We build driven axes for a large maker of packaging machines. They now want the servo motor from us too, and they take about 3 % off our prices every year. So I need a 1.5 kW AC servo motor of our own, 20,000 a year, at a factory cost of about 160 euros, with as little handwork as possible. It runs on the 220 V drives they already have: 8.3 A steady, 24.9 A peak. I need 7.16 N m at 2000 rpm, 21.48 N m peak and 3000 rpm at most. The drives are tuned for a rotor inertia of 9 to 13 kg cm². Position feedback is 20 bits per turn, as serial data on a 5 V supply. No holding brake.

It bolts to our gearbox, so these sizes are fixed: flange 130 mm square, pilot 110 h7 and 6 high, four M8 cap screws on a 145 circle, put in from the motor side. The shaft is 22 h6 and 55 long, the last 47 for the hub, with an 8 x 7 x 36 key and an M6 thread in the end. Belts can pull 490 N across the shaft at mid-key, and 98 N can push along it. Gearbox oil may stand against the front. Their cables end in round military-style plugs, shell size 20, inserts 20-18 for power and 20-29 for feedback, and both must come in from the top.

Behind the mounting face there are 185 mm. From the shaft's axis there are 125 mm upward without the plugs, and 72 mm to the other three sides. Keep it under 8.5 kg so that one fitter can hold it. The hall is at 0 to 40 °C and gets hosed down, so IP65 with the plugs on. Our workshop must be able to change a dead encoder without pulling the rotor.

The designer's answer:

## What the brief asks of the shaft and the winding

The belt pull loads the bearings. It acts 37 mm ahead of the mounting face. The peak torque sets the iron, and the drive's current sets the turns. The 185 mm of length and the inertia band together set the rotor's proportions.

At 8.3 A the motor must give 7.16 N m, or 0.86 N m/A. At 3000 rpm its own voltage must stay below the drive's 220 V.

## Fitting the torque into 185 mm

| Choice | Taken | Alternative | Why the alternative loses |
|---|---|---|---|
| Winding | 12 teeth, one coil on each, 10 poles | coils spread over many slots | End turns of about 25 mm instead of 11 at each end make the body about 195 mm long |
| Rotor | 72.6 mm over its wrap, 56 mm of iron | 60 mm across | The same torque needs 56 × (72/60)² = 81 mm of iron, so the body is about 192 mm long; inertia falls to about 8 kg cm² |
| Stator iron | one-piece rings, wound by a needle | twelve separate wound teeth | More copper fits, but twelve pieces must be joined and held round |
| Housing | extruded | die-cast | 1° of draft over 93 mm is 1.6 mm a side, to be cut away again |
| Encoder | sealed unit with its own bearings | bare disc on the motor shaft | 1 µm of sideways play at a radius of 14 mm reads as 15 arc seconds; one 20-bit step is 1.2 |
| Power receptacle | on a pedestal | straight on the housing | It reaches 11 mm below its flange, and the wall is 5 mm |

## Torque from 30 turns a tooth

Four coils in series give 120 turns a phase. I estimate 0.95 T in the gap, from cold 4 mm magnets and 0.7 mm of air. With a winding factor of 0.925, the phase voltage constant is 120 × 0.925 × 0.95 × 0.073 × 0.056 / √2 = 0.305 V s/rad.

| | Needed | Available |
|---|---|---|
| Rated torque | 7.16 N m | 3 × 0.305 × 8.3 = 7.6 N m |
| Peak torque | 21.48 N m | 3 × 0.305 × 24.9 = 22.8 N m, before saturation |
| Voltage at 3000 rpm | under 220 V | 0.305 × 314 × √3 = 166 V |

The wire is 1.2 mm copper. A phase has 120 × 0.165 m × 0.0175 / 1.13 = 0.31 Ω, so the copper loses 3 × 8.3² × 0.31 = 64 W cold, 84 W at 100 °C. The heat leaves through the grooved housing and the flange, without a fan.

Twelve teeth and ten poles cog every 6°. The magnets therefore stand in two rows, 3° apart. They are thinner at their edges for the same reason. At 3000 rpm a 12 g magnet pulls outward with about 40 N on 504 mm² of adhesive; a glass tape holds it as well.

## Bearings under the belt

The bearing centres are 11 and 110 mm behind the mounting face.

- Front: 490 × (99 + 48) / 99 = 728 N. The 98 N push works against the washer's 90 N, and neither is large enough to add to this. A 6206 rated at about 19.5 kN lasts (19,500 / 728)³ = 19,000 million turns, or over 100,000 h at 3000 rpm; its grease life must still be worked out.
- Rear: 490 × 48 / 99 = 238 N, on a 6204.

Life doesn't call for a 6206. The hub needs a shoulder, so the 22 mm shaft steps up to a 30 mm seal track, and the bearing has to slip over that track. The front bearing locates the shaft: a plate clamps its outer ring, and the inner ring sits between a collar and a circlip. The rear one slides against a wave washer, so the shaft can grow. An O-ring in its seat keeps the outer ring from creeping.

At the hub shoulder the belt bends the shaft with 490 × 29 = 14.2 N m, which is 14 MPa in 22 mm of steel, or about 45 with peak torque and the fillet's notch; C45 bears about 250. At peak torque the key carries 21.48 / 0.011 = 1950 N on 3 × 32 mm, or 20 MPa of about 100 allowed.

## Holding steel in a hot aluminium housing

The stack is 0.2 mm larger than its 120 mm bore and goes in with the housing at 200 °C. Aluminium outgrows steel here by 0.00137 mm/K, so 0.09 mm of fit is left at 100 °C, and the fit lets go near 165 °C. At 0 °C the fit grows to 0.23 mm, and the mean hoop stress is at most 70,000 × 0.23 / 120 = 134 MPa. 6063-T6 yields near 170 MPa, and the 5 mm walls and their holes carry more than the mean; their stress must be worked out before release. A dowel only clocks the stack on its way in.

## Making it for the price

| Piece | Material | Process, and what it asks |
|---|---|---|
| Housing | aluminium 6063-T6 | extruded, sawn, bored; one section throughout, bores stepped from the rear |
| Shields, encoder cover, pedestal | aluminium A380 | die-cast, then machined at the seats; draft and even walls |
| Shaft | steel C45 | turned, milled, seal track hardened, ground |
| Stator and rotor laminations | M400-50A, 0.5 mm | stamped, bonded by the strip's own varnish |
| Tooth insulators | PBT-GF30 V0 | moulded; one ring for each end |
| Slot liners | PET film | die-cut, creased hot |
| Slot wedges | PA6-GF30 V0 | cut from a profile |
| Coils | enamelled copper | needle-wound; a lane must stay free in each slot |
| Connection board | FR4 | etched and drilled; replaces hand-joined coil ends |
| Balance rings | brass C260 | stamped; drilled when balancing |
| Bearing retainer | steel DC01 | stamped, zinc plated |
| Encoder tether | spring steel 301 | stamped and folded |
| Gaskets | NBR | die-cut |
| Label | PET | die-cut |

Bearings, circlip, wave washer, dowel, magnets, glass tape, key, shaft seal, O-rings, encoder, receptacles, terminals and screws are bought.

## Keeping oil and water out

An FKM seal, 30 x 45 x 6, sits in the pilot with its open side toward the gearbox's oil. O-rings seal both shield spigots, and flat gaskets lie under the cover, the pedestal and both receptacles. The three retainer screw holes run through to the pilot's face, so their screws are set in sealant.

## Leads and earth

Three 1.25 mm² leads drop from the power receptacle through a slot in the housing to solder barrels on the connection board. An earth lead goes to a lug on the housing. The pedestal and the power receptacle stand metal to metal on small lands that pass through their gaskets. Five thin wires loop behind the encoder to a keyed plug, long enough for the cover to be drawn back.

## Assembly and encoder service

1. Wind the stator, solder its board on, varnish it and shrink it into the housing.
2. Fit the pedestal and receptacle, and solder the phase leads through the open rear end.
3. Fit the front shield with its bearing clamped in. Lower the rotor in from behind, then add circlip and seal.
4. Fit the rear shield, encoder and cover.

The encoder sits on a 1:10 cone under one M4 screw. To change it, take off the cover, the plug, the end cap, that screw and the two tether screws at the shield, and jack the unit off with an M6 screw. The rotor stays in; direct current through the winding holds it while the new unit is turned to its zero.

## Check against the brief

- **Rated and peak torque:** missed warm. Each has about 6 % in hand cold, from which drag or saturation still takes its share, but magnets at 80 °C lose about 7 %. The stack must grow by about 6 mm, then be tested.
- **3000 rpm on 220 V:** 166 V at no load; to be tested under load.
- **Inertia 9 to 13 kg cm²:** about 11.2 by estimate; to be tested.
- **20 bits, serial, 5 V:** met by the bought encoder; the drives' protocol must be asked of the buyer.
- **490 N across, 98 N along:** met; 728 N on a front bearing rated at 19.5 kN.
- **Gearbox, shaft and plug sizes:** met at nominal size. A plain 13 mm M8 head clears the body by about 0.7 mm and a knurled one by 0.6. The drawing allows the extrusion 0.5 mm a side at the corner reliefs. Reliefs 0.5 mm shallower would leave the heads only 0.2 and 0.1 mm, which that tolerance could use up. The depth leaves 2.7 mm of metal beside the tie screws' threads in the housing. The shields' cored pockets end close behind the reliefs, and are drawn in by as much to keep their walls. In its 9 mm hole a screw can sit 0.5 mm nearer still, so the reliefs must be held to 0.1 mm or milled. The screws' fit is to be tested. There is no room for washers.
- **185 mm behind the face:** met, 167.5 mm.
- **125 mm up, 72 mm elsewhere:** met, 113.3 and 65 mm.
- **8.5 kg:** met, 7.5 kg.
- **IP65, oil at the front:** to be tested.
- **0 to 40 °C:** to be tested at rated torque on a gearbox.
- **Encoder change:** met without pulling the rotor.
- **No brake:** none fitted.
- **160 euros:** not costed at 20,000 a year; it must be before release. The extrusion, castings, one-piece stator rings and connection board serve it and spare handwork, though leads are still soldered by hand.

Still open:

- There is no temperature sensor in the winding, so only the drive's overload trip guards it. Add one on the spare power contacts, or ask the buyer if the trip is enough.
- The shrink fit may open the shields' spigot seats by up to 0.1 mm, which the 0.7 mm air gap has to bear. The seats must be bored after shrinking, or sized for it.
- The encoder's wires fold out of sight as the cover closes. They may rest on the end cap, which stands still. A clip to keep them out of the joint isn't in the model yet.

design.py (build123d, millimetres) builds the pieces and their assembly, and ends with product, the parts list, where each made piece names the folder of its shop programs. Its other words: bodies: what moves as one, the first standing still; joins: how the copies of a body hold; joints: a tree, each at 0 in the pose drawn; cables: drawn only; order: each copy with the way it comes from, and how far; show: about six seconds of the product at work; in_place: wound, tied or threaded where it sits; yearly: how many are made in a year; spec: the ratings, loads, sizes and flows of such a product; drives: what moves each axis; tools: tool points with their payload. Part 1 of 2:

FILE: design.py
"""AC servo motor, 1.5 kW, 220 V, 130 mm flange, with keyed shaft, oil seal and 20-bit optical encoder.

Heights named ..._Z run along the shaft from the mounting face, positive toward the tip; x is across and y is up.
"""

import functools
import math

from build123d import *


# Standard faces
FRAME = 130
FLANGE_T = 11.5
FLANGE_R, FLANGE_EDGE = 13, 0.5
PILOT_D = 110  # h7
PILOT_H = 6
MOUNT_PCD = 145  # four M8 bolts
MOUNT_D, MOUNT_DRAFT = 9, 1.2
BODY_L = 167.5
SHAFT_D = 22  # h6
TIP_Z = 55
SHOULDER_Z, SHOULDER_R = 8, 1
KEY_W, KEY_H, KEY_L = 8, 7, 36  # DIN 6885 form AB
KEYWAY_W, KEYWAY_DEPTH = KEY_W - 0.03, 4  # P9
TIP_THREAD = (6, 20, 24)  # size, threaded depth, drilled depth
KEY_ANGLE = 55

# Shop allowances
DRAFT = 1
CORE_DRAFT = 2
CAST_R = 0.6  # in the corners of die castings
STOCK = 0.5  # on die-cast faces that are machined
LEAD_IN = 0.5
EDGE_BREAK = 0.4  # at the mouths of the holes in the mounting face
PITCH = {3: 0.5, 4: 0.7, 5: 0.8, 6: 1}
CLEARANCE = {3: 3.4, 4: 4.5, 5: 5.5, 6: 6.6}
DRILL_POINT = 140

# Housing
HOUSING_Z = -18.5
HOUSING_L = 93
LOBE = 44  # half width of each side, between the corner reliefs; they clear the M8 heads with 0.5 for the extrusion's tolerance
LOBE_R = 4
RELIEF_FLAT = 4.3
GROOVES = (23.5, 29, 34.5)  # from the middle of a side; the top has the outer two
GROOVE_W, GROOVE_DEPTH, GROOVE_R = 3.9, 3.5, 0.4
TIE_PCD, TIE_ANGLE = 137, 56
TIE_THREAD = (6, 21, 24)
TIE_SINK_D, TIE_SINK = 11, 7
FRONT_SEAT_D, STATOR_SEAT_D, REAR_SEAT_D = 119, 120, 121  # bored in steps from the rear
REAR_SEAT_L = 6
LEAD_SLOT = (26, 11)
LEAD_SLOT_Z = -100.5
EARTH_X, EARTH_Z = -9, -80
DOWEL_D, DOWEL_L, DOWEL_X, DOWEL_Z = 4, 10, 15.5, -86  # only clocks the stator on its way in
DOWEL_TIP = FRAME / 2 - DOWEL_L - 0.2
SPIGOT_L, SPIGOT_PLAY = 5, 0.04
ORING_CORD = 1.5
ORING_GROOVE = (2, 1.2)  # width, depth

# Front shield
FACE_RINGS = ((28, 6), (32.5, 4.5), (44, 3), (50, 4.5))  # outer radius and height of each ring inside the pilot's rim
RING_FLANK = 0.4
SEAL_D, SEAL_OD, SEAL_W = 30, 45, 6
TRACK_D = SEAL_D - 0.04  # h9, so that the bearing slips over the seal's track
SEAL_LIP_D = 41
FRONT_BEARING = (30, 62, 16)  # 6206 with clearance C3, as both its rings are pressed
FRONT_BEARING_Z = -3
RETAINER_NIP = 0.15  # the bearing stands proud of its boss, so that the plate clamps it
FRONT_BOSS_Z = FRONT_BEARING_Z - FRONT_BEARING[2] + RETAINER_NIP
RETAINER_PCD = 78
RETAINER_THREAD = (5, 12.5)
RETAINER_T, RETAINER_ID, RETAINER_OD, RETAINER_EAR = 2, 54, 74, 7
SHIELD_WALL = 4
RIB_T = 2.5
POCKET_START = 22  # from the middle of a side
CORE_SLOT, CORE_SLOT_DEPTH, CORE_SLOT_R, CORE_SLOT_ANGLES = (10, 3.3), 13, 61.75, (-14, 14, 48)

# Rear shield
REAR_Z = HOUSING_Z - HOUSING_L
REAR_T, REAR_EDGE_R = 9.5, 1.5
REAR_SINK_D, REAR_SINK = 12, 3.5  # open seats for the tie screws
REAR_BEARING = (20, 47, 14)  # 6204
REAR_BEARING_Z = -103
WAVE_OD, WAVE_ID, WAVE_T, WAVE_H = 46.6, 39.2, 0.6, 2.5  # 3.9 high when free, and 90 N in its gap, which it is drawn a little into
WAVE_GAP = 2.2
CREEP_GROOVE = (2, 1.3)  # width, depth; its O-ring keeps the floating outer ring from creeping in the warm seat
ENCODER_SEAT_D, ENCODER_SEAT_Z = 68, -124
ENCODER_BORE_D = 24
COVER_PCD = 87
COVER_THREAD = (4, 9, 10.5)
ENCODER_PCD = 58
ENCODER_THREAD = (3, 6, 7)

# Encoder cover
GASKET_T, GASKET_GAP = 1, 0.8  # squeezed by a fifth
COVER_Z = REAR_Z - REAR_T - GASKET_GAP
COVER_L = BODY_L + COVER_Z
COVER_D = 73.5  # at the mouth
COVER_WALL = 2.5
COVER_FLANGE_T, COVER_RIM, COVER_EAR = 3.5, 4.5, 5.5
COVER_RIBS, COVER_RIB_STEP = 22, 360 / 28
COVER_RIB_T, COVER_RIB_H = 3.2, 2.5
TOWER_W = 42.5  # at the mouth
TOWER_TOP = 49.5
TOWER_ROOF = 8  # at its sides, which take blind threads
ROOF_CHANNEL = (22, 3.5)  # cored out between them
TOWER_PAD_L = 39.5

# Pedestal and receptacles (MS3102A, shell size 20, thread 1 1/4-18 UNEF)
PEDESTAL_Z = -89
PEDESTAL_W, PEDESTAL_H, PEDESTAL_R = 41.5, 23.7, 3.5
PEDESTAL_WALL, PEDESTAL_ROOF = 3, 5
FOOT_W, FOOT_T, FOOT_R = 53, 2.7, 2
FOOT_SEAT_D, FOOT_SEAT = 7, 2.5  # spot faces for the toothed washers, masked from the paint
FOOT_HOLES = (45, 25)
LAND_D, LAND_HOLE_D = 5.2, 5.6  # bare lands round the screws pass through both gaskets: they set the squeeze and carry the earth
SCALLOP_R = 4
RAMP_H = 5
SOCKET_FLANGE, SOCKET_FLANGE_T, SOCKET_HOLES = 38.1, 2.5, 29.4
SOCKET_THREAD_D, SOCKET_PITCH, SOCKET_H = 31.75, 25.4 / 18, 23
SOCKET_MOUTH_D, SOCKET_MOUTH = 28, 14.5
SOCKET_BACK_D, SOCKET_BACK_L, SOCKET_CUTOUT = 28.6, 7, 29
SMALL_THREAD, POST_THREAD = (3, 4.7, 5.5), (3, 5.7, 6.5)  # blind; the second starts on top of a land
CUP_L, CONTACT_COLLAR = 4, 0.5  # solder cups, and the collars that the insert grips
LONG_PIN, SHORT_PIN = (2.4, 21), (1.6, 16.5)  # contact sizes 12 and 16: diameter, tip above the flange's underside
POWER_PIN_STEP = 7.2
ENCODER_SOCKET_Z = -BODY_L + SOCKET_FLANGE / 2
LABEL = (52, 29, 0.2)
LABEL_Z = -53.3

# Stator: 12 teeth, 30 turns each
TEETH = 12
FIRST_TOOTH = 75  # a slot lies under the pedestal
SHEET, SHEETS = 0.5, 112
STACK_L = SHEET * SHEETS
STACK_Z = -34.5
SHRINK_FIT = 0.2  # the housing is heated to 200 C; 0.09 of the fit is left with the frame at 100 C, and it lets go at 165 C
STATOR_BORE = 74
TOOTH_W = 10
TOOTH_TIP, TOOTH_ROOT = 38.3, 53.3  # from the axis, along the tooth
SLOT_MOUTH, SLOT_R = 3.2, 0.5  # the winding leaves a lane as wide as the mouth down the whole slot, for a needle of 2.5
PEG_D, PEG_HOLE_D, PEG_L, PEG_R = 2.4, 2.5, 2.5, 56
PEG_FLOAT = 0.4  # each way in the second peg's radial slot, for the scatter of the insulator's shrinkage
LINER_T, LINER_R, LINER_LIP = 0.25, 0.4, 3.55
LINER_LAP = 2.5  # the liner stands out of both ends of the stack, as creepage from wire to iron
LINER_L = STACK_L + 2 * LINER_LAP
CUFF_H = LINER_LAP + 0.1  # the insulator backs the liner's ends, and overhangs them above this height
BRIDGE_H, BRIDGE_R, BRIDGE_WALL = 4.7, 2, 1.5
RIM_T, RIM_H = 1.5, 5
CHEEK_H = 11
INNER_CHEEK, OUTER_CHEEK_W = (1.25, 16, 7.5), 21  # thickness, width, height
WEDGE_HEAD, WEDGE_T, WEDGE_L = 6.9, 0.8, 65  # where its head begins, from the tooth's middle; thickness; length
COPPER_D, WIRE_D, WIRE_STEP = 1.2, 1.27, 1.3  # bare, over its enamel, and as laid
LAYERS = (range(10, -1, -1), range(1, 10), range(8, 2, -1), range(5, 10))  # places along the tooth, in winding order; first and last are half turns
BOARD_T = 1.6
RING_OD, RING_ID = 112, 76
RING_Z = STACK_Z - STACK_L - CHEEK_H
COIL_HOLE_D = 1.6
TERMINAL_R = 43
TERMINAL_ANGLES = {"U": (120, 60), "V": (90, 90), "W": (60, 120)}  # where each stands, over a gap between two coils, and where its barrel points
TERMINAL_L, TERMINAL_OD, TERMINAL_PIN = 6, 3.4, 1.5
LEAD_D, LEAD_HOLE_D, LEAD_HOLE_Z = 1.9, 3, -101.5
LEAD_XS = (-9, 0, 9)

# Rotor: 10 poles in two rows
POLES = 10
CORE_BORE, CORE_FIT = 32, 0.08
CORE_FLAT = 32  # from the axis to a magnet's seat
CORE_RIB_H = 0.8
CORE_HOLE_D, CORE_HOLE_PCD = 7, 48  # one under each pole; they bring the inertia to 11.2 kg cm2
MAGNET_W, MAGNET_T, MAGNET_EDGE = 18, 4, 1.4
ROW_SKEW = 3  # half a cogging period
WRAP_T = 0.3
BALANCE_D, BALANCE_T = 62, 3
COLLAR_D, SPACER_D, NECK_D = 37, 26, 17
BEARING_FIT = 0.01  # k5
CIRCLIP_T, CIRCLIP_GROOVE_D, CIRCLIP_GROOVE_W = 1.5, 28.6, 1.6  # DIN 471, 30 x 1.5
STUB_Z, STUB_L = -124, 12
STUB_THREAD = (4, 9, 12)

# Encoder: a bought unit of size 35 that rides on the shaft in bearings of its own
ENCODER_Z, ENCODER_D, ENCODER_L = -128, 35, 23
TAPER_D, TAPER, TAPER_Z = 9, 1 / 10, ENCODER_Z + 2  # its hollow shaft's cone, and where that opens
ENCODER_SHAFT_D, ENCODER_SHAFT_L = 12, 28
ENCODER_HEX, JACK_THREAD = (11, 2.5), 6  # a spanner turns it to the zero, and an M6 screw jacks it off the cone
CAP_THREAD, CAP_PITCH, CAP_SHANK, CAP_SEAT = 18, 1, 4, 5.5  # its end cap: thread, and the thread's length on the cap and in the body
CAP_D, CAP_R, CAP_BORE, CAP_ROOM, CAP_TOP = 20, 2, 15, 6, 1.6
CAP_SLOT = (7.5, 1.2, 0.8)
ENCODER_FACE_PCD, ENCODER_FACE_THREAD = 29, (3, 6, 7)
HEADER_Y, HEADER_Z, HEADER_PINS, HEADER_STEP = -19, -147.5, 5, 2  # JST PH, facing down
HEADER_SIZE = (11.9, 4.5, 4.5)
PLUG_H = 2
TETHER_T, TETHER_R = 0.4, 1.6
TETHER_Z, TETHER_SPAN, TETHER_HOLE_D = -132, 49, 36.5  # its ring; the span is over the leaves, which are short and wide to be stiff in torsion
LEAF_W, LEAF_END = 16, 3.5  # width, and foot beyond the screw


def polar(radius, angle):
    return radius * math.cos(math.radians(angle)), radius * math.sin(math.radians(angle))


def circle_of(diameter, count, first):
    return [polar(diameter / 2, first + 360 * k / count) for k in range(count)]


def corners(across, along):
    return [(sx * across / 2, sy * along / 2) for sx, sy in ((1, 1), (-1, 1), (-1, -1), (1, -1))]


def turned_by(point, angle):
    c, s = polar(1, angle)
    return point[0] * c - point[1] * s, point[0] * s + point[1] * c, *point[2:]


def lean(height, angle=DRAFT):
    return height * math.tan(math.radians(angle))


MOUNT_HOLES = circle_of(MOUNT_PCD, 4, 45)
TIE_HOLES = circle_of(TIE_PCD, 4, TIE_ANGLE)
MOUNT_MOUTH_D = MOUNT_D + 2 * (lean(FLANGE_T, MOUNT_DRAFT) + EDGE_BREAK)
TIE_MOUTH_D = TIE_SINK_D + 2 * EDGE_BREAK
RETAINER_HOLES = circle_of(RETAINER_PCD, 3, 90)
COVER_HOLES = circle_of(COVER_PCD, 4, 45)
ENCODER_HOLES = circle_of(ENCODER_PCD, 2, 0)
ENCODER_FACE_HOLES = circle_of(ENCODER_FACE_PCD, 2, 90)
PEGS = circle_of(2 * PEG_R, 2, 90)
CORE_HOLES = circle_of(CORE_HOLE_PCD, POLES, ROW_SKEW / 2)
SOCKET_SCREWS = corners(SOCKET_HOLES, SOCKET_HOLES)
FOOT_SCREWS = corners(*FOOT_HOLES)
TOOTH_ANGLES = [FIRST_TOOTH + 360 * k / TEETH for k in range(TEETH)]


def outline(points):
    """A face from corners (x, y) or (x, y, radius)."""
    with BuildSketch() as flat:
        with BuildLine():
            Polyline(*[p[:2] for p in points], close=True)
        make_face()
        for radius in sorted({p[2] for p in points if len(p) > 2 and p[2]}):
            spots = [Vector(p[:2]) for p in points if len(p) > 2 and p[2] == radius]
            fillet([v for v in flat.vertices() if any((Vector(v) - s).length < 1e-6 for s in spots)], radius)
    face = flat.sketch.face()
    return face if face.normal_at().Z > 0 else -face


def profile(points):
    """A half section from corners (r, z) or (r, z, radius), to revolve about Z."""
    return Plane.XZ * outline(points)


def tapped_hole(size, threaded, drilled):
    """The room of a tapped hole that runs down from z = 0."""
    core = (size - PITCH[size]) / 2
    with BuildPart() as hole:
        revolve(profile([(0, 0), (size / 2, 0), (size / 2, -threaded), (core, -threaded), (core, -drilled), (0, -drilled - lean(core, 90 - DRILL_POINT / 2))]), Axis.Z)
    return hole.part


def facing_down(z):
    """A plane at that height whose normal points to -Z; x is kept and y turns over."""
    return Plane((0, 0, z), x_dir=(1, 0, 0), z_dir=(0, 0, -1))


def from_behind(spots, z):
    return [Location((x, y, z), (180, 0, 0)) for x, y in spots]


# ---------------------------------------------------------------- housing


def frame_corners(grooved=False):
    """The square outline with relieved corners that housing and shields share."""
    half, points = FRAME / 2, []
    for side in range(4):
        row = [(LOBE + RELIEF_FLAT, -LOBE, LOBE_R), (half, -LOBE, LOBE_R)]
        places = (GROOVES[1:] if side == 1 else GROOVES) if grooved else ()
        for y in sorted(s * g for g in places for s in (-1, 1)):
            low, high, floor = y - GROOVE_W / 2, y + GROOVE_W / 2, half - GROOVE_DEPTH
            row += [(half, low, GROOVE_R), (floor, low, GROOVE_R), (floor, high, GROOVE_R), (half, high, GROOVE_R)]
        row += [(half, LOBE, LOBE_R), (LOBE + RELIEF_FLAT, LOBE, LOBE_R)]
        points += [turned_by(p, 90 * side) for p in row]
    return points


def housing_bore():
    """The bore from the rear end forward, as (r, z)."""
    front, stator, rear, shoulder = FRONT_SEAT_D / 2, STATOR_SEAT_D / 2, REAR_SEAT_D / 2, STACK_Z - HOUSING_Z
    seat = REAR_SEAT_L - HOUSING_L
    return [(rear + LEAD_IN, -HOUSING_L), (rear, 1 - HOUSING_L), (rear, seat), (stator, seat + 2), (stator, shoulder), (front, shoulder), (front, -1), (front + LEAD_IN, 0)]


def make_housing():
    top = Plane((0, FRAME / 2, -HOUSING_Z), x_dir=(1, 0, 0), z_dir=(0, 1, 0))  # its y runs rearward from the mounting face
    with BuildPart() as housing:
        extrude(outline(frame_corners(grooved=True)), amount=-HOUSING_L)
        revolve(profile([(0, -HOUSING_L), *housing_bore(), (0, 0)]), Axis.Z, mode=Mode.SUBTRACT)
        with Locations(*TIE_HOLES, *from_behind(TIE_HOLES, -HOUSING_L)):
            add(tapped_hole(*TIE_THREAD), mode=Mode.SUBTRACT)
        with Locations(*[top.location * Pos(x, y - PEDESTAL_Z) for x, y in FOOT_SCREWS]):
            add(tapped_hole(*SMALL_THREAD), mode=Mode.SUBTRACT)
        with BuildSketch(top):
            with Locations((0, -LEAD_SLOT_Z)):
                SlotOverall(*LEAD_SLOT)  # the phase leads pass here
            with Locations((EARTH_X, -EARTH_Z)):
                Circle(2)  # M4 for the earth lug; thread and seat are masked from the paint
            with Locations((DOWEL_X, -DOWEL_Z)):
                Circle(DOWEL_D / 2)  # H7
        extrude(amount=-10, mode=Mode.SUBTRACT)
    return housing.part


# ---------------------------------------------------------------- shields


def spigot(seat_d, face, way):
    """A shield's spigot with its O-ring groove, from its tip to the joint face, as (r, z)."""
    r, (wide, deep) = (seat_d - SPIGOT_PLAY) / 2, ORING_GROOVE
    near, far = face + way * (SPIGOT_L - wide) / 2, face + way * (SPIGOT_L + wide) / 2
    tip = face + way * SPIGOT_L
    return [(r - LEAD_IN, tip), (r, tip - way * LEAD_IN), (r, far), (seat_d / 2 - deep, far), (seat_d / 2 - deep, near), (r, near), (r, face)]


def core(mouth, depth, draft):
    """A pocket's room, with draft and a rounded floor."""
    with BuildPart() as room:
        extrude(mouth, amount=depth, taper=draft)
        fillet(room.edges().group_by(Axis.Z)[-1 if depth > 0 else 0], CAST_R)
    return room.part


def lobe_pockets(seat_d):
    """Cored pockets between a shield's spigot and its sides, which keep the walls even."""
    edge, inner = FRAME / 2 - SHIELD_WALL + 0.2, seat_d / 2 + 0.8
    pockets = []
    for side, end in ((1, LOBE - 2), (-1, polar(TIE_PCD / 2, TIE_ANGLE)[0] - TIE_SINK_D / 2 - 1.5)):
        touch = (POCKET_START + end) / 2  # the inner wall is a tangent to the spigot's root
        start_x, end_x = ((inner**2 - y * touch) / math.sqrt(inner**2 - touch**2) for y in (POCKET_START, end))
        pockets.append([(edge, side * POCKET_START, 1.2), (edge, side * end, 2), (end_x, side * end, 1.5), (start_x, side * POCKET_START, 1.2)][::side])
    return [outline([turned_by(p, 90 * k) for p in pocket]) for k in range(4) for pocket in pockets]


def small_pockets():
    """Cored slots that carry the front shield's pockets on toward the flats and corners."""
    with BuildSketch() as flat:
        for angle in CORE_SLOT_ANGLES:
            with PolarLocations(CORE_SLOT_R, 4, start_angle=angle):
                SlotOverall(*CORE_SLOT, rotation=90)
    return flat.sketch


@functools.cache
def front_casting():
    """The front shield as it leaves the die, which parts behind the flange."""
    joint, tip = HOUSING_Z - STOCK, HOUSING_Z - SPIGOT_L
    boss_end, boss_r = FRONT_BOSS_Z - STOCK, FRONT_BEARING[1] / 2 + SHIELD_WALL
    floor, seat, seal = FACE_RINGS[2][1] - SHIELD_WALL, FRONT_BEARING[1] / 2 - STOCK, SEAL_OD / 2 - STOCK
    rim, room = PILOT_D / 2 + STOCK, FRONT_SEAT_D / 2 - 3
    heights = [z for _, z in FACE_RINGS] + [PILOT_H]
    rings = [p for (r, z), after in zip(FACE_RINGS, heights[1:]) for p in ((r - RING_FLANK, z, 0.8), (r + RING_FLANK, after, 0.8))]
    with BuildPart() as casting:
        with BuildSketch(Plane.XY.offset(-FLANGE_T)):
            RectangleRounded(FRAME, FRAME, FLANGE_R)
        extrude(amount=FLANGE_T + STOCK, taper=DRAFT)
        chamfer(casting.edges().group_by(Axis.Z)[-1], STOCK + FLANGE_EDGE)
        extrude(facing_down(-FLANGE_T) * outline(frame_corners()), amount=-FLANGE_T - joint, taper=DRAFT)
        revolve(profile([(0, 0), (0, PILOT_H), *rings, (rim, PILOT_H), (rim + 0.2, 0)]), Axis.Z)
        revolve(profile([(0, joint), (FRONT_SEAT_D / 2 + STOCK + 0.2, joint), (FRONT_SEAT_D / 2 + STOCK, tip), (0, tip)]), Axis.Z)
        # cored out from behind, round the bearing boss
        revolve(profile([(0, tip), (room, tip), (room - 0.7, -SHIELD_WALL, 1.5), (rim - 4, -SHIELD_WALL, 1.5), (rim - 5, floor + 2, 1.5), (46, floor + 2, 1.5), (44, floor, 1.5), (boss_r + 0.7, floor, 1.5), (boss_r, boss_end), (0, boss_end)]), Axis.Z, mode=Mode.SUBTRACT)
        with Locations(*[(x, y, boss_end) for x, y in RETAINER_HOLES]):
            Cone(4.4, 5, floor + 2 - boss_end, align=(Align.CENTER, Align.CENTER, Align.MIN))
        fillet([e for e in casting.edges(Select.NEW) if e.center().Z > boss_end + 1], CAST_R)
        with BuildSketch(facing_down(floor + 2.5)):
            with PolarLocations((boss_r + room) / 2, 6):
                Rectangle(room - boss_r + 2, RIB_T + 0.6)  # ribs from the boss to the wall
        extrude(amount=15, taper=CORE_DRAFT)
        fillet(casting.edges(Select.NEW), CAST_R)
        revolve(profile([(0, boss_end), (seat, boss_end), (seat - 0.5, FRONT_BEARING_Z - STOCK, 0.8), (seat - 3, FRONT_BEARING_Z - STOCK), (seat - 4, FRONT_BEARING_Z + STOCK), (SEAL_LIP_D / 2 - STOCK, FRONT_BEARING_Z + STOCK), (SEAL_LIP_D / 2 - STOCK + 0.1, PILOT_H - SEAL_W + STOCK), (seal - 0.4, PILOT_H - SEAL_W + STOCK, 0.8), (seal, PILOT_H), (0, PILOT_H)]), Axis.Z, mode=Mode.SUBTRACT)
        with BuildSketch(Plane.XY.offset(STOCK)):
            with Locations(*MOUNT_HOLES):
                Circle(MOUNT_D / 2 + lean(FLANGE_T + STOCK, MOUNT_DRAFT))  # cored to size, so 0.5 wider at the face
        extrude(amount=-FLANGE_T - STOCK, taper=MOUNT_DRAFT, mode=Mode.SUBTRACT)
        with BuildSketch(Plane.XY.offset(STOCK)):
            with Locations(*TIE_HOLES):
                Circle(TIE_SINK_D / 2 - 0.2)
        extrude(amount=-TIE_SINK, taper=CORE_DRAFT + 1, mode=Mode.SUBTRACT)
        with BuildSketch(Plane.XY.offset(joint)):
            with Locations(*TIE_HOLES):
                Circle(CLEARANCE[6] / 2 - 0.2)
        extrude(amount=STOCK - TIE_SINK - joint, taper=CORE_DRAFT + 1, mode=Mode.SUBTRACT)
        for pockets, depth in ((lobe_pockets(FRONT_SEAT_D), 1 - SHIELD_WALL - joint), (small_pockets().faces(), CORE_SLOT_DEPTH)):
            with Locations((0, 0, joint)):
                add([core(pocket, depth, CORE_DRAFT) for pocket in pockets], mode=Mode.SUBTRACT)
    return casting.part


def front_face():
    """Pilot and mounting face, from the pilot's rim outward, as (r, z)."""
    return [(PILOT_D / 2 - LEAD_IN, PILOT_H), (PILOT_D / 2, PILOT_H - LEAD_IN), (PILOT_D / 2, 0)]


def front_bearing_seat():
    end, seat = FRONT_BOSS_Z, FRONT_BEARING[1] / 2 - 0.01  # N7
    return [(seat + LEAD_IN, end), (seat, end + LEAD_IN), (seat, FRONT_BEARING_Z), (seat - 3.5, FRONT_BEARING_Z), (seat - 4.5, FRONT_BEARING_Z + 1), (SEAL_LIP_D / 2, FRONT_BEARING_Z + 1)]


def seal_seat():
    return [(SEAL_OD / 2 + 0.3, PILOT_H), (SEAL_OD / 2, PILOT_H - 0.8), (SEAL_OD / 2, PILOT_H - SEAL_W), (SEAL_LIP_D / 2, PILOT_H - SEAL_W)]


def make_front_shield():
    boss_end, tip = FRONT_BOSS_Z, HOUSING_Z - SPIGOT_L
    with BuildPart() as shield:
        add(front_casting())
        revolve(profile([*front_face(), (FRAME, 0), (FRAME, PILOT_H)]), Axis.Z, mode=Mode.SUBTRACT)
        revolve(profile([(0, tip - 1), (0, boss_end), (50, boss_end), (50, tip), *spigot(FRONT_SEAT_D, HOUSING_Z, -1), (FRAME, HOUSING_Z), (FRAME, tip - 1)]), Axis.Z, mode=Mode.SUBTRACT)
        revolve(profile([(0, boss_end), *front_bearing_seat(), *seal_seat()[::-1], (0, PILOT_H)]), Axis.Z, mode=Mode.SUBTRACT)
        with Locations(*TIE_HOLES):
            CounterBoreHole(CLEARANCE[6] / 2, TIE_SINK_D / 2, TIE_SINK)
        for holes, mouth in ((TIE_HOLES, TIE_MOUTH_D), (MOUNT_HOLES, MOUNT_MOUTH_D)):
            with Locations(*holes):
                CounterSinkHole(CLEARANCE[6] / 2, mouth / 2, TIE_SINK, counter_sink_angle=90)
        with Locations(*from_behind(RETAINER_HOLES, boss_end)):
            add(tapped_hole(*RETAINER_THREAD, PILOT_H - boss_end), mode=Mode.SUBTRACT)
    return shield.part


@functools.cache
def rear_casting():
    """The rear shield as it leaves the die, which parts at the joint face; z = 0 is that face."""
    tip, room, floor = SPIGOT_L + STOCK, REAR_SEAT_D / 2 - 3, SHIELD_WALL - 0.5 - REAR_T
    boss_end, boss_r = REAR_BEARING_Z - REAR_Z + STOCK, REAR_BEARING[1] / 2 + SHIELD_WALL
    seat, pocket, back = REAR_BEARING[1] / 2 - STOCK, rear_bearing_seat()[2][1] + STOCK, ENCODER_SEAT_Z - REAR_Z - STOCK
    with BuildPart() as casting:
        extrude(facing_down(STOCK) * outline(frame_corners()), amount=REAR_T + STOCK, taper=DRAFT)
        fillet(casting.edges().group_by(Axis.Z)[0], REAR_EDGE_R)
        with BuildSketch(Plane.XY.offset(-REAR_T)):
            with PolarLocations(0, 4):
                with Locations(Vector(TIE_HOLES[0]) + (REAR_SINK_D / 2, REAR_SINK_D / 2)):
                    RectangleRounded(2 * REAR_SINK_D, 2 * REAR_SINK_D, REAR_SINK_D / 2 - 0.5)
        extrude(amount=REAR_SINK, taper=CORE_DRAFT + 3, mode=Mode.SUBTRACT)
        revolve(profile([(0, 0), (REAR_SEAT_D / 2 + STOCK + 0.2, 0), (REAR_SEAT_D / 2 + STOCK, tip), (0, tip)]), Axis.Z)
        revolve(profile([(0, -REAR_T), (ENCODER_SEAT_D / 2 + STOCK + 0.2, -REAR_T), (ENCODER_SEAT_D / 2 + STOCK, back), (0, back)]), Axis.Z)
        revolve(profile([(0, floor), (boss_r + 0.6, floor), (boss_r, boss_end), (0, boss_end)]), Axis.Z)
        revolve(profile([(room, tip), (room - 0.6, floor, 1.5), (boss_r + 0.6, floor, 1.5), (boss_r + 0.6 * (boss_end - tip) / (boss_end - floor), tip)]), Axis.Z, mode=Mode.SUBTRACT)
        bare = casting.part
        with Locations(*[(x, y, floor - 1) for x, y in COVER_HOLES]):
            cover_bosses = Cone(4.6, 4.2, 10, align=(Align.CENTER, Align.CENTER, Align.MIN))
        with Locations(*[(x, y, floor - 1) for x, y in ENCODER_HOLES]):
            encoder_bosses = Cone(3.8, 3.6, 6, align=(Align.CENTER, Align.CENTER, Align.MIN))
        with BuildSketch(Plane.XY.offset(floor - 1)):
            with PolarLocations((boss_r + room) / 2, 4, start_angle=45):
                Rectangle(room - boss_r + 1, RIB_T + 0.4)  # ribs from the boss to the wall
        ribs = extrude(amount=7, taper=CORE_DRAFT)
        fillet(new_edges(bare, cover_bosses, encoder_bosses, ribs, combined=casting.part), CAST_R)
        revolve(profile([(0, boss_end), (seat, boss_end), (seat - 0.5, pocket, 0.8), (ENCODER_BORE_D / 2 - STOCK, pocket), (ENCODER_BORE_D / 2 - STOCK - 0.4, back), (0, back)]), Axis.Z, mode=Mode.SUBTRACT)
        with BuildSketch(Plane.XY.offset(STOCK)):
            with Locations(*TIE_HOLES):
                Circle(CLEARANCE[6] / 2 - 0.2)
        extrude(amount=-REAR_T - STOCK, taper=CORE_DRAFT + 1, mode=Mode.SUBTRACT)
        with Locations((0, 0, STOCK)):
            add([core(pocket, floor - STOCK, CORE_DRAFT + 2) for pocket in lobe_pockets(REAR_SEAT_D)], mode=Mode.SUBTRACT)
    return casting.part


def rear_bearing_seat():
    end, seat, bore = REAR_BEARING_Z - REAR_Z, REAR_BEARING[1] / 2 + 0.01, ENCODER_BORE_D / 2  # H7: the outer ring slides
    floor = end - REAR_BEARING[2] - WAVE_GAP
    return [(seat + LEAD_IN, end), (seat, end - LEAD_IN), (seat, floor), (bore, floor), (bore, ENCODER_SEAT_Z - REAR_Z)]


CREEP_RING_Z = REAR_BEARING_Z - REAR_BEARING[2] / 2
CREEP_GROOVE_D = REAR_BEARING[1] + 2 * CREEP_GROOVE[1]


def encoder_seat():
    z, r = ENCODER_SEAT_Z - REAR_Z, ENCODER_SEAT_D / 2
    return [(r - LEAD_IN, z), (r, z + LEAD_IN), (r, -REAR_T)]


def make_rear_shield():
    boss_end, back = REAR_BEARING_Z - REAR_Z, ENCODER_SEAT_Z - REAR_Z
    with BuildPart() as shield:
        add(rear_casting())
        revolve(profile([(0, boss_end + 1), (0, boss_end), (50, boss_end), (50, SPIGOT_L), *spigot(REAR_SEAT_D, 0, 1), (FRAME, 0), (FRAME, boss_end + 1)]), Axis.Z, mode=Mode.SUBTRACT)
        revolve(profile([(0, back - 1), (0, back), *encoder_seat(), (40, -REAR_T), (40, back - 1)]), Axis.Z, mode=Mode.SUBTRACT)
        revolve(profile([(0, boss_end), *rear_bearing_seat(), (0, back)]), Axis.Z, mode=Mode.SUBTRACT)
        with Locations((0, 0, CREEP_RING_Z - REAR_Z)):
            Cylinder(CREEP_GROOVE_D / 2, CREEP_GROOVE[0], mode=Mode.SUBTRACT)
        with Locations(*TIE_HOLES):
            Hole(CLEARANCE[6] / 2)
        with Locations(*from_behind(COVER_HOLES, -REAR_T)):
            add(tapped_hole(*COVER_THREAD), mode=Mode.SUBTRACT)
        with Locations(*from_behind(ENCODER_HOLES, back)):
            add(tapped_hole(*ENCODER_THREAD), mode=Mode.SUBTRACT)
    return shield.part


# ---------------------------------------------------------------- cover and pedestal


def keyhole(diameter, width, top, corner):
    """The cover's section: a circle with a tower on it."""
    with BuildSketch() as flat:
        Circle(diameter / 2)
        with Locations((0, top / 2)):
            RectangleRounded(width, top, corner)
        fillet([v for v in flat.vertices() if abs(math.hypot(v.X, v.Y) - diameter / 2) < 1e-6 and v.Y > 1], 1.5)
    return flat.sketch.face()


TOWER_CAST_TOP = TOWER_TOP + 1.1


def cover_flange():
    """A barrel-sided square with a screw in each corner, and a gable round the tower."""
    ear, belly = COVER_HOLES[0][0] + COVER_EAR, COVER_D / 2 + COVER_RIM
    side = [(ear, -ear, COVER_EAR), (belly, 0, COVER_D / 2), (ear, ear, COVER_EAR), (TOWER_W / 2 + 2.5, TOWER_CAST_TOP + 3, COVER_EAR)]
    return outline([(0, -belly, COVER_D / 2), *side, *[(-x, y, r) for x, y, r in side[::-1]]])


def cover_mouth():
    return keyhole(COVER_D - 2 * COVER_WALL, TOWER_W - 2 * COVER_WALL, TOWER_CAST_TOP - TOWER_ROOF, 2.5)


@functools.cache
def cover_casting():
    """The encoder cover as it leaves the die, which parts at its mouth; z = 0 is the mouth."""
    with BuildPart() as casting:
        extrude(keyhole(COVER_D, TOWER_W, TOWER_CAST_TOP, 2), amount=-COVER_L, taper=DRAFT)
        chamfer(casting.edges().group_by(Axis.Z)[0], 0.3)
        with BuildSketch() as ribs:
            with PolarLocations(COVER_D / 2, COVER_RIBS, start_angle=270 - COVER_RIB_STEP * (COVER_RIBS - 1) / 2, angular_range=COVER_RIB_STEP * COVER_RIBS):
                RectangleRounded(2 * COVER_RIB_H, COVER_RIB_T, 1.4)
        extrude(amount=0.4 - COVER_L, taper=DRAFT)
        fillet([e for e in casting.edges(Select.NEW) if e.length > COVER_L / 2], CAST_R)
        extrude(cover_flange(), amount=-COVER_FLANGE_T, taper=CORE_DRAFT)
        extrude(cover_mouth(), amount=COVER_WALL - COVER_L, taper=1.5, mode=Mode.SUBTRACT)
        fillet([e for e in casting.edges() if abs(e.center().Z - COVER_WALL + COVER_L) < 1e-6], 1)
        with Locations((0, TOWER_CAST_TOP - TOWER_ROOF)):
            add(core(outline([(*at, 2.5) for at in corners(ROOF_CHANNEL[0], 2 * ROOF_CHANNEL[1])]), COVER_WALL + 2 - COVER_L, 1.5), mode=Mode.SUBTRACT)
        with BuildSketch():
            with Locations(*COVER_HOLES):
                Circle(CLEARANCE[4] / 2 + 0.3)
        extrude(amount=-COVER_FLANGE_T, taper=5, mode=Mode.SUBTRACT)
    return casting.part


def make_encoder_cover():
    pad = Plane((0, TOWER_TOP, ENCODER_SOCKET_Z - COVER_Z), x_dir=(1, 0, 0), z_dir=(0, 1, 0))
    with BuildPart() as cover:
        add(cover_casting())
        with Locations((0, TOWER_TOP, -COVER_L)):
            Box(TOWER_W, 5, TOWER_PAD_L, align=(Align.CENTER, Align.MIN, Align.MIN), mode=Mode.SUBTRACT)  # the receptacle's seat
        with BuildSketch(pad):
            Circle(SOCKET_CUTOUT / 2)
        extrude(amount=-TOWER_ROOF - 3, mode=Mode.SUBTRACT)
        with Locations(*[pad.location * Pos(at) for at in SOCKET_SCREWS]):
            add(tapped_hole(*SMALL_THREAD), mode=Mode.SUBTRACT)
    return cover.part


def pedestal_room():
    """Corners of the pedestal's hollow at its foot: a square with a screw post in each corner."""
    half, post = PEDESTAL_W / 2 - PEDESTAL_WALL, SOCKET_HOLES / 2 - 2
    quarter = [(half - 1.5, -post + 3, 2), (half - 1.5, post - 3, 2), (post, post, 3), (post, half, 2), (-post, half, 2), (-post, post, 3)]
    return quarter + [turned_by(p, 180) for p in quarter]


@functools.cache
def pedestal_casting():
    """The pedestal as it leaves the die, which parts under its foot."""
    top = PEDESTAL_H + GASKET_GAP + STOCK
    with BuildPart() as casting:
        with BuildSketch():
            RectangleRounded(PEDESTAL_W, PEDESTAL_W, PEDESTAL_R)
        extrude(amount=top, taper=1.5)
        with BuildSketch(Plane.XZ):
            with Locations((0, FOOT_T)):
                Trapezoid(FOOT_W - 2, RAMP_H + 1, 48, align=(Align.CENTER, Align.MIN))  # ramps between the screws
        extrude(amount=FOOT_HOLES[1] / 2 - 1, both=True)
        with BuildSketch(Plane.XY.offset(FOOT_T)):
            with Locations(*[(x + math.copysign(3, x), y) for x, y in FOOT_SCREWS]):
                SlotCenterToCenter(6, 2 * SCALLOP_R)  # room for the screw heads
        extrude(amount=top, taper=-DRAFT, mode=Mode.SUBTRACT)
        with BuildSketch():
            RectangleRounded(FOOT_W, PEDESTAL_W + 0.5, FOOT_R)
        extrude(amount=FOOT_T, taper=CORE_DRAFT + 1)
        with Locations(*from_behind(FOOT_SCREWS, 0)):
            Cone(LAND_D / 2 + 0.1, LAND_D / 2, GASKET_GAP, align=(Align.CENTER, Align.CENTER, Align.MIN))
        extrude(outline(pedestal_room()), amount=PEDESTAL_H - PEDESTAL_ROOF, taper=CORE_DRAFT + 0.5, mode=Mode.SUBTRACT)
        fillet([e for e in casting.edges() if abs(e.center().Z - PEDESTAL_H + PEDESTAL_ROOF) < 1e-6], 0.8)
        with BuildSketch(Plane.XY.offset(top)):
            Circle(SOCKET_CUTOUT / 2 + 0.4)
        extrude(amount=PEDESTAL_H - PEDESTAL_ROOF - top, taper=3.5, mode=Mode.SUBTRACT)
    return casting.part


def make_pedestal():
    with BuildPart() as pedestal:
        add(pedestal_casting())
        split(bisect_by=Plane.XY.offset(PEDESTAL_H), keep=Keep.BOTTOM)
        with Locations(*[(x, y, PEDESTAL_H) for x, y in SOCKET_SCREWS]):
            Cylinder(LAND_D / 2, GASKET_GAP, align=(Align.CENTER, Align.CENTER, Align.MIN))
        with Locations(*[(x, y, FOOT_T) for x, y in FOOT_SCREWS]):
            CounterBoreHole(CLEARANCE[3] / 2, FOOT_SEAT_D / 2, FOOT_T - FOOT_SEAT, FOOT_T + GASKET_GAP)
        with Locations(*[(x, y, PEDESTAL_H + GASKET_GAP) for x, y in SOCKET_SCREWS]):
            add(tapped_hole(*POST_THREAD), mode=Mode.SUBTRACT)
    return pedestal.part


def make_cover_gasket():
    with BuildPart() as gasket:
        with BuildSketch():
            add(cover_flange())
            add(cover_mouth(), mode=Mode.SUBTRACT)
            with Locations(*COVER_HOLES):
                Circle(CLEARANCE[4] / 2, mode=Mode.SUBTRACT)
        extrude(amount=GASKET_T)
    return gasket.part


def make_pedestal_gasket():
    """It also spans the housing's slot, and keeps the phase leads off its edges."""
    with BuildPart() as gasket:
        with BuildSketch():
            RectangleRounded(FOOT_W, PEDESTAL_W, FOOT_R)
            add(outline(pedestal_room()), mode=Mode.SUBTRACT)
            Rectangle(PEDESTAL_W - PEDESTAL_WALL, (PEDESTAL_W - PEDESTAL_WALL) / 2, align=(Align.CENTER, Align.MIN))
            with Locations(*[(x, PEDESTAL_Z - LEAD_HOLE_Z) for x in LEAD_XS]):
                Circle(LEAD_HOLE_D / 2, mode=Mode.SUBTRACT)
            with Locations(*FOOT_SCREWS):
                Circle(LAND_HOLE_D / 2, mode=Mode.SUBTRACT)
        extrude(amount=GASKET_T)
    return gasket.part


def make_receptacle_gasket():
    with BuildPart() as gasket:
        with BuildSketch():
            RectangleRounded(SOCKET_FLANGE, SOCKET_FLANGE, 4)
            Circle(SOCKET_CUTOUT / 2, mode=Mode.SUBTRACT)
            with Locations(*SOCKET_SCREWS):
                Circle(LAND_HOLE_D / 2, mode=Mode.SUBTRACT)
        extrude(amount=GASKET_T)
    return gasket.part


def make_label():
    with BuildPart() as label:
        with BuildSketch():
            RectangleRounded(*LABEL[:2], 1)
        extrude(amount=LABEL[2])
    return label.part


# ---------------------------------------------------------------- rotor

SHAFT_END_Z = STUB_Z - STUB_L
COLLAR_Z = STACK_Z + BALANCE_T
CORE_END_Z = STACK_Z - STACK_L - BALANCE_T - 1.5


def shaft_front():
    """The shaft from its tip to the collar, as (r, z)."""
    end, track, seat, collar = SHAFT_D / 2, TRACK_D / 2, (FRONT_BEARING[0] + BEARING_FIT) / 2, COLLAR_D / 2
    groove, shoulder = FRONT_BEARING_Z + CIRCLIP_GROOVE_W / 2, FRONT_BEARING_Z - FRONT_BEARING[2]
    return [(end - 0.8, TIP_Z), (end, TIP_Z - 0.8), (end, SHOULDER_Z, SHOULDER_R), (track - 0.6, SHOULDER_Z), (track, SHOULDER_Z - 1.6), (track, groove), (seat, groove - 0.3), (seat, shoulder), (collar - LEAD_IN, shoulder), (collar, shoulder - LEAD_IN), (collar, COLLAR_Z)]


def taper_r(z):
    return (TAPER_D + (z - TAPER_Z) * TAPER) / 2


def shaft_rear():
    """The shaft from the encoder's cone to the collar, as (r, z). The core's seat is knurled."""
    neck, seat, spacer, core = NECK_D / 2, (REAR_BEARING[0] + BEARING_FIT) / 2, SPACER_D / 2, (CORE_BORE + CORE_FIT) / 2
    seat_end, edge = REAR_BEARING_Z - REAR_BEARING[2] - 1, SHAFT_END_Z + LEAD_IN
    cone = [(taper_r(edge) - LEAD_IN, SHAFT_END_Z), (taper_r(edge), edge), (taper_r(STUB_Z), STUB_Z)]
    steps = [(neck, STUB_Z, seat_end), (seat, seat_end, REAR_BEARING_Z), (spacer, REAR_BEARING_Z, CORE_END_Z), (core, CORE_END_Z, COLLAR_Z)]
    return cone + [p for r, start, end in steps for p in ((r - LEAD_IN, start), (r, start + LEAD_IN), (r, end))]


def make_shaft():
    with BuildPart() as shaft:
        revolve(profile([(0, TIP_Z), *shaft_front(), *shaft_rear()[::-1], (0, SHAFT_END_Z)]), Axis.Z)
        with BuildSketch(Plane.XY.offset(FRONT_BEARING_Z)):
            Circle(COLLAR_D / 2)
            Circle(CIRCLIP_GROOVE_D / 2, mode=Mode.SUBTRACT)
        extrude(amount=CIRCLIP_GROOVE_W, mode=Mode.SUBTRACT)
        with BuildSketch(Plane.XZ.offset(KEYWAY_DEPTH - SHAFT_D / 2)):
            with Locations((0, TIP_Z)):
                SlotOverall(2 * KEY_L, KEYWAY_W, rotation=90)
        extrude(amount=-KEY_H, mode=Mode.SUBTRACT)
        with Locations((0, 0, TIP_Z)):
            add(tapped_hole(*TIP_THREAD), mode=Mode.SUBTRACT)
            Cone(TIP_THREAD[0] / 2, TIP_THREAD[0] / 2 + 0.4, 0.7, align=(Align.CENTER, Align.CENTER, Align.MAX), mode=Mode.SUBTRACT)  # centre for the tailstock
        with Locations(*from_behind([(0, 0)], SHAFT_END_Z)):
            add(tapped_hole(*STUB_THREAD), mode=Mode.SUBTRACT)
            Cone(STUB_THREAD[0] / 2, STUB_THREAD[0] / 2 + 0.4, 0.7, align=(Align.CENTER, Align.CENTER, Align.MAX), mode=Mode.SUBTRACT)
    return shaft.part


def make_key():
    with BuildPart() as key:
        with BuildSketch():
            SlotOverall(2 * KEY_L, KEY_W, rotation=90)
            split(bisect_by=Plane.XZ)
        extrude(amount=KEY_H)
        chamfer(key.edges().group_by(Axis.Z)[-1], 0.3)
    return key.part


def rotor_sheet_corners():
    """Ten magnet seats with a locating rib between each two."""
    side, top = MAGNET_W / 2 + 0.3, CORE_FLAT + CORE_RIB_H
    pole = [(top, -side, 0.3), (CORE_FLAT, -side, 0.25), (CORE_FLAT, side, 0.25), (top, side, 0.3)]
    return [turned_by(p, 360 * k / POLES) for k in range(POLES) for p in pole]


def make_rotor_lamination():
    """The sheets are bonded into two packs, which are pressed on over guide pins in their holes.

    The holes lie half the skew off the poles, so that turning the second pack over gives the skew.
    """
    with BuildPart() as sheet:
        with BuildSketch():
            add(outline(rotor_sheet_corners()))
            Circle(CORE_BORE / 2, mode=Mode.SUBTRACT)
            with Locations(*CORE_HOLES):
                Circle(CORE_HOLE_D / 2, mode=Mode.SUBTRACT)
        extrude(amount=SHEET)
    return sheet.part


def make_magnet():
    """Bread-loaf section, thin at the edges against cogging; it lies on x = 0."""
    with BuildPart() as magnet:
        with BuildSketch():
            with BuildLine():
                Polyline((MAGNET_EDGE, -MAGNET_W / 2), (0, -MAGNET_W / 2), (0, MAGNET_W / 2), (MAGNET_EDGE, MAGNET_W / 2))
                ThreePointArc((MAGNET_EDGE, MAGNET_W / 2), (MAGNET_T, 0), (MAGNET_EDGE, -MAGNET_W / 2))
            make_face()
        extrude(amount=STACK_L / 2, dir=(0, 0, 1))
    return magnet.part


def ring(inside, outside, length):
    with BuildPart() as part:
        with BuildSketch():
            Circle(outside / 2)
            Circle(inside / 2, mode=Mode.SUBTRACT)
        extrude(amount=length)
    return part.part


def make_magnet_wrap():
    """The tape spans straight from crown to crown, but is drawn round"""
    return ring(2 * (CORE_FLAT + MAGNET_T), 2 * (CORE_FLAT + MAGNET_T + WRAP_T), STACK_L)


def make_balance_ring():
    return ring(CORE_BORE, BALANCE_D, BALANCE_T)


def make_bearing_retainer():
    with BuildPart() as plate:
        with BuildSketch() as flat:
            Circle(RETAINER_OD / 2)
            with Locations(*RETAINER_HOLES):
                Circle(RETAINER_EAR)
            fillet([v for v in flat.vertices() if abs(math.hypot(v.X, v.Y) - RETAINER_OD / 2) < 1e-6 and abs(v.Y) > 1], 3)
            Circle(RETAINER_ID / 2, mode=Mode.SUBTRACT)
            with Locations(*RETAINER_HOLES):
                Circle(CLEARANCE[5] / 2, mode=Mode.SUBTRACT)
        extrude(amount=RETAINER_T)
    return plate.part


# ---------------------------------------------------------------- stator

HALF_SLOT = 180 / TEETH


def slot_wall(inset, lip):
    """One side of a slot that lies along x, from under the tooth's tip to the middle of the yoke."""
    flank, tip, root = TOOTH_W / 2 + inset, TOOTH_TIP + inset, TOOTH_ROOT - inset
    return [turned_by(p, -HALF_SLOT) for p in ((tip, flank + lip), (tip, flank), (root, flank), (root, lean(root, HALF_SLOT)))]


def mirrored(points):
    return [(p[0], -p[1], *p[2:]) for p in points[::-1]]


def slot_corners():
    lip = (lean(TOOTH_TIP, HALF_SLOT) - SLOT_MOUTH / 2 / math.cos(math.radians(HALF_SLOT))) - TOOTH_W / 2
    side = [(STATOR_BORE / 2 - 1, -SLOT_MOUTH / 2), *[(*p, SLOT_R) for p in slot_wall(0, lip)]]
    return side + mirrored(side[:-1])


def notch_corners():
    """The dowel's notch, behind the first tooth, where the yoke is deepest."""
    left, right, floor, outside = DOWEL_X - DOWEL_D / 2 - 0.05, DOWEL_X + DOWEL_D / 2 + 0.05, DOWEL_TIP - 0.3, STATOR_SEAT_D / 2 + 0.8
    notch = [(left, math.sqrt(outside**2 - left**2)), (left, floor, SLOT_R), (right, floor, SLOT_R), (right, math.sqrt(outside**2 - right**2))]
    return [turned_by(p, -FIRST_TOOTH) for p in notch]


def make_stator_lamination():
    """One ring that is wound by a needle through the slot mouths; a tooth lies along x.

    A round hole locates each insulator by one peg, and a radial slot clocks it by the other.
    """
    with BuildPart() as sheet:
        with BuildSketch():
            Circle((STATOR_SEAT_D + SHRINK_FIT) / 2)
            Circle(STATOR_BORE / 2, mode=Mode.SUBTRACT)
            with PolarLocations(0, TEETH, start_angle=HALF_SLOT):
                add(outline(slot_corners()), mode=Mode.SUBTRACT)
            add(outline(notch_corners()), mode=Mode.SUBTRACT)
            with Locations(PEGS[0]):
                Circle(PEG_HOLE_D / 2, mode=Mode.SUBTRACT)
            with Locations(PEGS[1]):
                SlotCenterToCenter(2 * PEG_FLOAT, PEG_HOLE_D, rotation=90, mode=Mode.SUBTRACT)
        extrude(amount=SHEET)
    return sheet.part


def liner_side(inset, radius):
    side = slot_wall(inset, LINER_LIP - inset)
    side = [side[0], *[(*p, radius) for p in side[1:]]]
    return side + mirrored(side[:-1])


def make_slot_liner():
    with BuildPart() as liner:
        extrude(outline(liner_side(0, LINER_R + LINER_T) + liner_side(LINER_T, LINER_R)[::-1]), amount=LINER_L)
    return liner.part


def wedge_corners():
    """A head that lies on the liner's two lips with a rib in the mouth, and a blade down to the slot's floor."""
    lip, mouth, floor = TOOTH_TIP + LINER_T, SLOT_MOUTH / 2 - 0.1, (TOOTH_ROOT - LINER_T) / math.cos(math.radians(HALF_SLOT)) - 0.25
    under, over = (turned_by((x, WEDGE_HEAD), -HALF_SLOT)[:2] for x in (lip, lip + WEDGE_T))
    step, root = (x + lean(-y - inward, HALF_SLOT) for (x, y), inward in ((under, mouth), (over, WEDGE_T / 2)))
    side = [(step - 0.5, -mouth), (step, -mouth), under, (*over, 0.3), (root, -WEDGE_T / 2, 0.4), (floor, -WEDGE_T / 2, 0.3)]
    return side + mirrored(side)


def make_slot_wedge():
    """It goes into the needle's lane after winding, closes the slot and parts its two coils."""
    with BuildPart() as wedge:
        extrude(outline(wedge_corners()), amount=WEDGE_L)
    return wedge.part


FORMER_W = TOOTH_W + 2 * LINER_T
FIRST_PLACE = TOOTH_TIP + 1.1

def make_tooth_insulator():
    """One ring for each end of the stack, which it meets at z = 0; a tooth lies along x.

    Its cuff repeats the slots and backs the liners. Above that, each tooth has a rounded bridge between two cheeks, flush with the liners' inside.
    """
    inner, outer, outside = TOOTH_TIP + LINER_T, TOOTH_ROOT - LINER_T, TOOTH_ROOT - LINER_T + RIM_T
    (thick, wide, high), middle, cuff_top = INNER_CHEEK, (TOOTH_TIP + TOOTH_ROOT) / 2, Plane.XY.offset(CUFF_H)
    with BuildPart() as tooth:
        with BuildSketch(Plane.YZ.offset(inner - LINER_T)):
            with Locations((0, CUFF_H)):
                RectangleRounded(FORMER_W, 2 * (BRIDGE_H - CUFF_H), BRIDGE_R)
        extrude(amount=TOOTH_ROOT - TOOTH_TIP)
        split(bisect_by=cuff_top)
        with BuildSketch(cuff_top):
            with Locations((inner - thick / 2, 0)):
                RectangleRounded(thick, wide, 0.4)
        extrude(amount=high - CUFF_H, taper=0.6)
        with BuildSketch(Plane.XY.offset(RIM_H)):
            with Locations((outer + RIM_T / 2, 0)):
                RectangleRounded(RIM_T, OUTER_CHEEK_W, 0.4)
        extrude(amount=CHEEK_H - RIM_H, taper=0.6)
    with BuildPart() as cap:
        with BuildSketch():
            RegularPolygon(outside, TEETH, major_radius=False, rotation=HALF_SLOT)
            RegularPolygon(inner - thick, TEETH, major_radius=False, rotation=HALF_SLOT, mode=Mode.SUBTRACT)
            with Locations(*[(x, y - math.copysign(1, y)) for x, y in PEGS]):
                RectangleRounded(PEG_D + 2, PEG_D + 4, 0.6)
            with PolarLocations(0, TEETH, start_angle=HALF_SLOT):
                add(outline(slot_corners()), mode=Mode.SUBTRACT)
            with PolarLocations(middle, TEETH):
                RectangleRounded(outer - inner - BRIDGE_WALL, TOOTH_W - 2 * BRIDGE_WALL, 1, mode=Mode.SUBTRACT)  # cored out under the bridge
        extrude(amount=CUFF_H)
        with BuildSketch(cuff_top):
            RegularPolygon(outside, TEETH, major_radius=False, rotation=HALF_SLOT)
            RegularPolygon(outer, TEETH, major_radius=False, rotation=HALF_SLOT, mode=Mode.SUBTRACT)
        extrude(amount=RIM_H - CUFF_H)
        with PolarLocations(0, TEETH):
            add(tooth.part)
        with Locations(*from_behind(PEGS, 0)):
            Cone(PEG_D / 2, PEG_D / 2 - 0.1, PEG_L, align=(Align.CENTER, Align.CENTER, Align.MIN))
    return cap.part


def coil_path():
    """The wire's corners and bend radii; z = 0 is the stack's rear face, and both ends pass the connection board.

    It runs straight through the slots, and moves on by half a place over each end of the tooth.
    """
    stations = [(FIRST_PLACE + WIRE_STEP * place, WIRE_STEP * layer + WIRE_D / 2) for layer, places in enumerate(LAYERS) for place in places]
    lead = -CHEEK_H - BOARD_T - 1.2
    path = [(Vector(stations[0][0], FORMER_W / 2 + stations[0][1], lead), 0)]
    for (x, below), (next_x, out) in zip(stations, stations[1:]):
        y, front, rear, radius, between = FORMER_W / 2 + out, STACK_L + BRIDGE_H + out, -BRIDGE_H - out, BRIDGE_R + out, (x + next_x) / 2
        path += [(Vector(x, FORMER_W / 2 + below, front), BRIDGE_R + below)]
        path += [(Vector(corner), radius) for corner in ((between, -y, front), (between, -y, rear), (next_x, y, rear))]
    return path[:-2] + [(Vector(path[-2][0].X, path[-2][0].Y, lead), 0)]


def make_coil():
    path = coil_path()
    with BuildPart() as coil:
        with BuildLine() as wire:
            at = path[0][0]
            for (before, _), (corner, radius), (after, _) in zip(path, path[1:], path[2:]):
                into, out = (Vector(0, leg.Y, leg.Z).normalized() for leg in (corner - before, after - corner))
                centre, step = Vector(at.X, corner.Y, corner.Z) + (out - into) * radius, Vector((after.X - before.X) / 2, 0, 0)
                Line(at, centre - out * radius)
                at = centre + into * radius + step
                ThreePointArc(centre - out * radius, centre + (into - out).normalized() * radius + step / 2, at)
            Line(at, path[-1][0])
        with BuildSketch(Plane(path[0][0])):
            Circle(WIRE_D / 2)
        sweep(path=wire.wire())
    return coil.part


def coil_ends():
    """Start and finish of each coil, seen from the shaft's tip."""
    path = coil_path()
    return [[turned_by((p.X, p.Y), angle) for p, _ in (path[0], path[-1])] for angle in TOOTH_ANGLES]


def terminal_pins():
    """Both pins of each phase terminal, seen from the shaft's tip."""
    return {phase: [tuple(Vector(polar(TERMINAL_R, angle)) + polar(s * TERMINAL_L / 3, way))[:2] for s in (-1, 1)] for phase, (angle, way) in TERMINAL_ANGLES.items()}


def make_connection_board():
    """It faces rearward, so its x is the motor's -x."""
    with BuildPart() as board:
        with BuildSketch():
            Circle(RING_OD / 2)
            Circle(RING_ID / 2, mode=Mode.SUBTRACT)
            with Locations(*[(-x, y) for ends in coil_ends() for x, y in ends]):
                Circle(COIL_HOLE_D / 2, mode=Mode.SUBTRACT)
            with Locations(*[(-x, y) for pins in terminal_pins().values() for x, y in pins]):
                Circle(TERMINAL_PIN / 2 + 0.15, mode=Mode.SUBTRACT)
        extrude(amount=BOARD_T)
    return board.part


# ---------------------------------------------------------------- encoder


def tether_arms():
    """Each pair of leaves: its angle, the height of its feet's underside over the ring's, and the radius of their screws and of their ends."""
    shield, face = ENCODER_PCD / 2, ENCODER_FACE_PCD / 2
    return (0, ENCODER_SEAT_Z - TETHER_T - TETHER_Z, shield, shield + LEAF_END), (90, ENCODER_Z - TETHER_Z, face, face - LEAF_END)


TETHER_FLAT = TETHER_SPAN / 2 - TETHER_T - TETHER_R  # from the axis to where a leaf leaves the ring


def tether_ring():
    side = [(TETHER_FLAT, -LEAF_W / 2), (TETHER_FLAT, LEAF_W / 2), (TETHER_FLAT - 1, LEAF_W / 2 + 6, 4), (LEAF_W / 2 + 6, TETHER_FLAT - 1, 4)]
    return [turned_by(p, 90 * k) for k in range(4) for p in side]


def make_encoder_tether():
    """A ring round the encoder, with two leaves to the shield and two, crosswise, to the encoder's face.

    It keeps the encoder from turning, and lets it follow the shaft sideways and endways.
    """
    leaf, t, tight, wide = TETHER_SPAN / 2, TETHER_T, TETHER_R, TETHER_R + TETHER_T
    with BuildPart() as tether:
        with BuildSketch():
            add(outline(tether_ring()))
            Circle(TETHER_HOLE_D / 2, mode=Mode.SUBTRACT)
        extrude(amount=t)
        for angle, z, screw_r, end in tether_arms():
            foot = [(leaf, z, tight), (end, z), (end, z + t), (leaf - t, z + t, wide)] if end > leaf else [(leaf, z + t, wide), (end, z + t), (end, z), (leaf - t, z, tight)]
            section = profile([(TETHER_FLAT - 1, 0), (leaf, 0, wide), *foot, (leaf - t, t, tight), (TETHER_FLAT - 1, t)])
            for turn in (angle, angle + 180):
                extrude(Rot(Z=turn) * section, amount=LEAF_W / 2, both=True)
            with Locations(*[(x, y, z) for x, y in circle_of(2 * screw_r, 2, angle)]):
                Cylinder(CLEARANCE[3] / 2, 4 * t, mode=Mode.SUBTRACT)
    return tether.part


# ---------------------------------------------------------------- bought parts

HEADER_XS = [HEADER_STEP * (k - (HEADER_PINS - 1) / 2) for k in range(HEADER_PINS)]
ENCODER_RACES = (19, 2, 12)  # the room of its two bearings: diameter, and from where to where behind its face


def make_encoder_body():
    """The standing part, with its face at z = 0. Disc, optics and electronics are sealed inside and are not drawn."""
    r, bore, (races, first, last), (wide, deep, high) = ENCODER_D / 2, ENCODER_SHAFT_D / 2 + 0.05, ENCODER_RACES, HEADER_SIZE
    with BuildPart() as body:
        revolve(profile([(bore, 0), (r - LEAD_IN, 0), (r, -LEAD_IN), (r, -ENCODER_L, 1), (bore, -ENCODER_L), (bore, -last - 0.05), (races / 2 + 0.05, -last - 0.05), (races / 2 + 0.05, 0.05 - first), (bore, 0.05 - first)]), Axis.Z)
        with Locations(*ENCODER_FACE_HOLES):
            add(tapped_hole(*ENCODER_FACE_THREAD), mode=Mode.SUBTRACT)
        with Locations((0, 0, -ENCODER_L)):
            Cylinder(CAP_THREAD / 2, CAP_SEAT, align=(Align.CENTER, Align.CENTER, Align.MIN), mode=Mode.SUBTRACT)  # the cap's thread
        with Locations(Location((0, HEADER_Y, HEADER_Z - ENCODER_Z), (90, 0, 0))):
            Box(wide, deep, high, align=(Align.CENTER, Align.CENTER, Align.MAX))  # the socket
            Box(wide - 1.2, deep - 1.2, high, align=(Align.CENTER, Align.CENTER, Align.MAX), mode=Mode.SUBTRACT)
            Box(3, deep / 2, high, align=(Align.CENTER, Align.MIN, Align.MAX), mode=Mode.SUBTRACT)  # its keyway
    return body.part
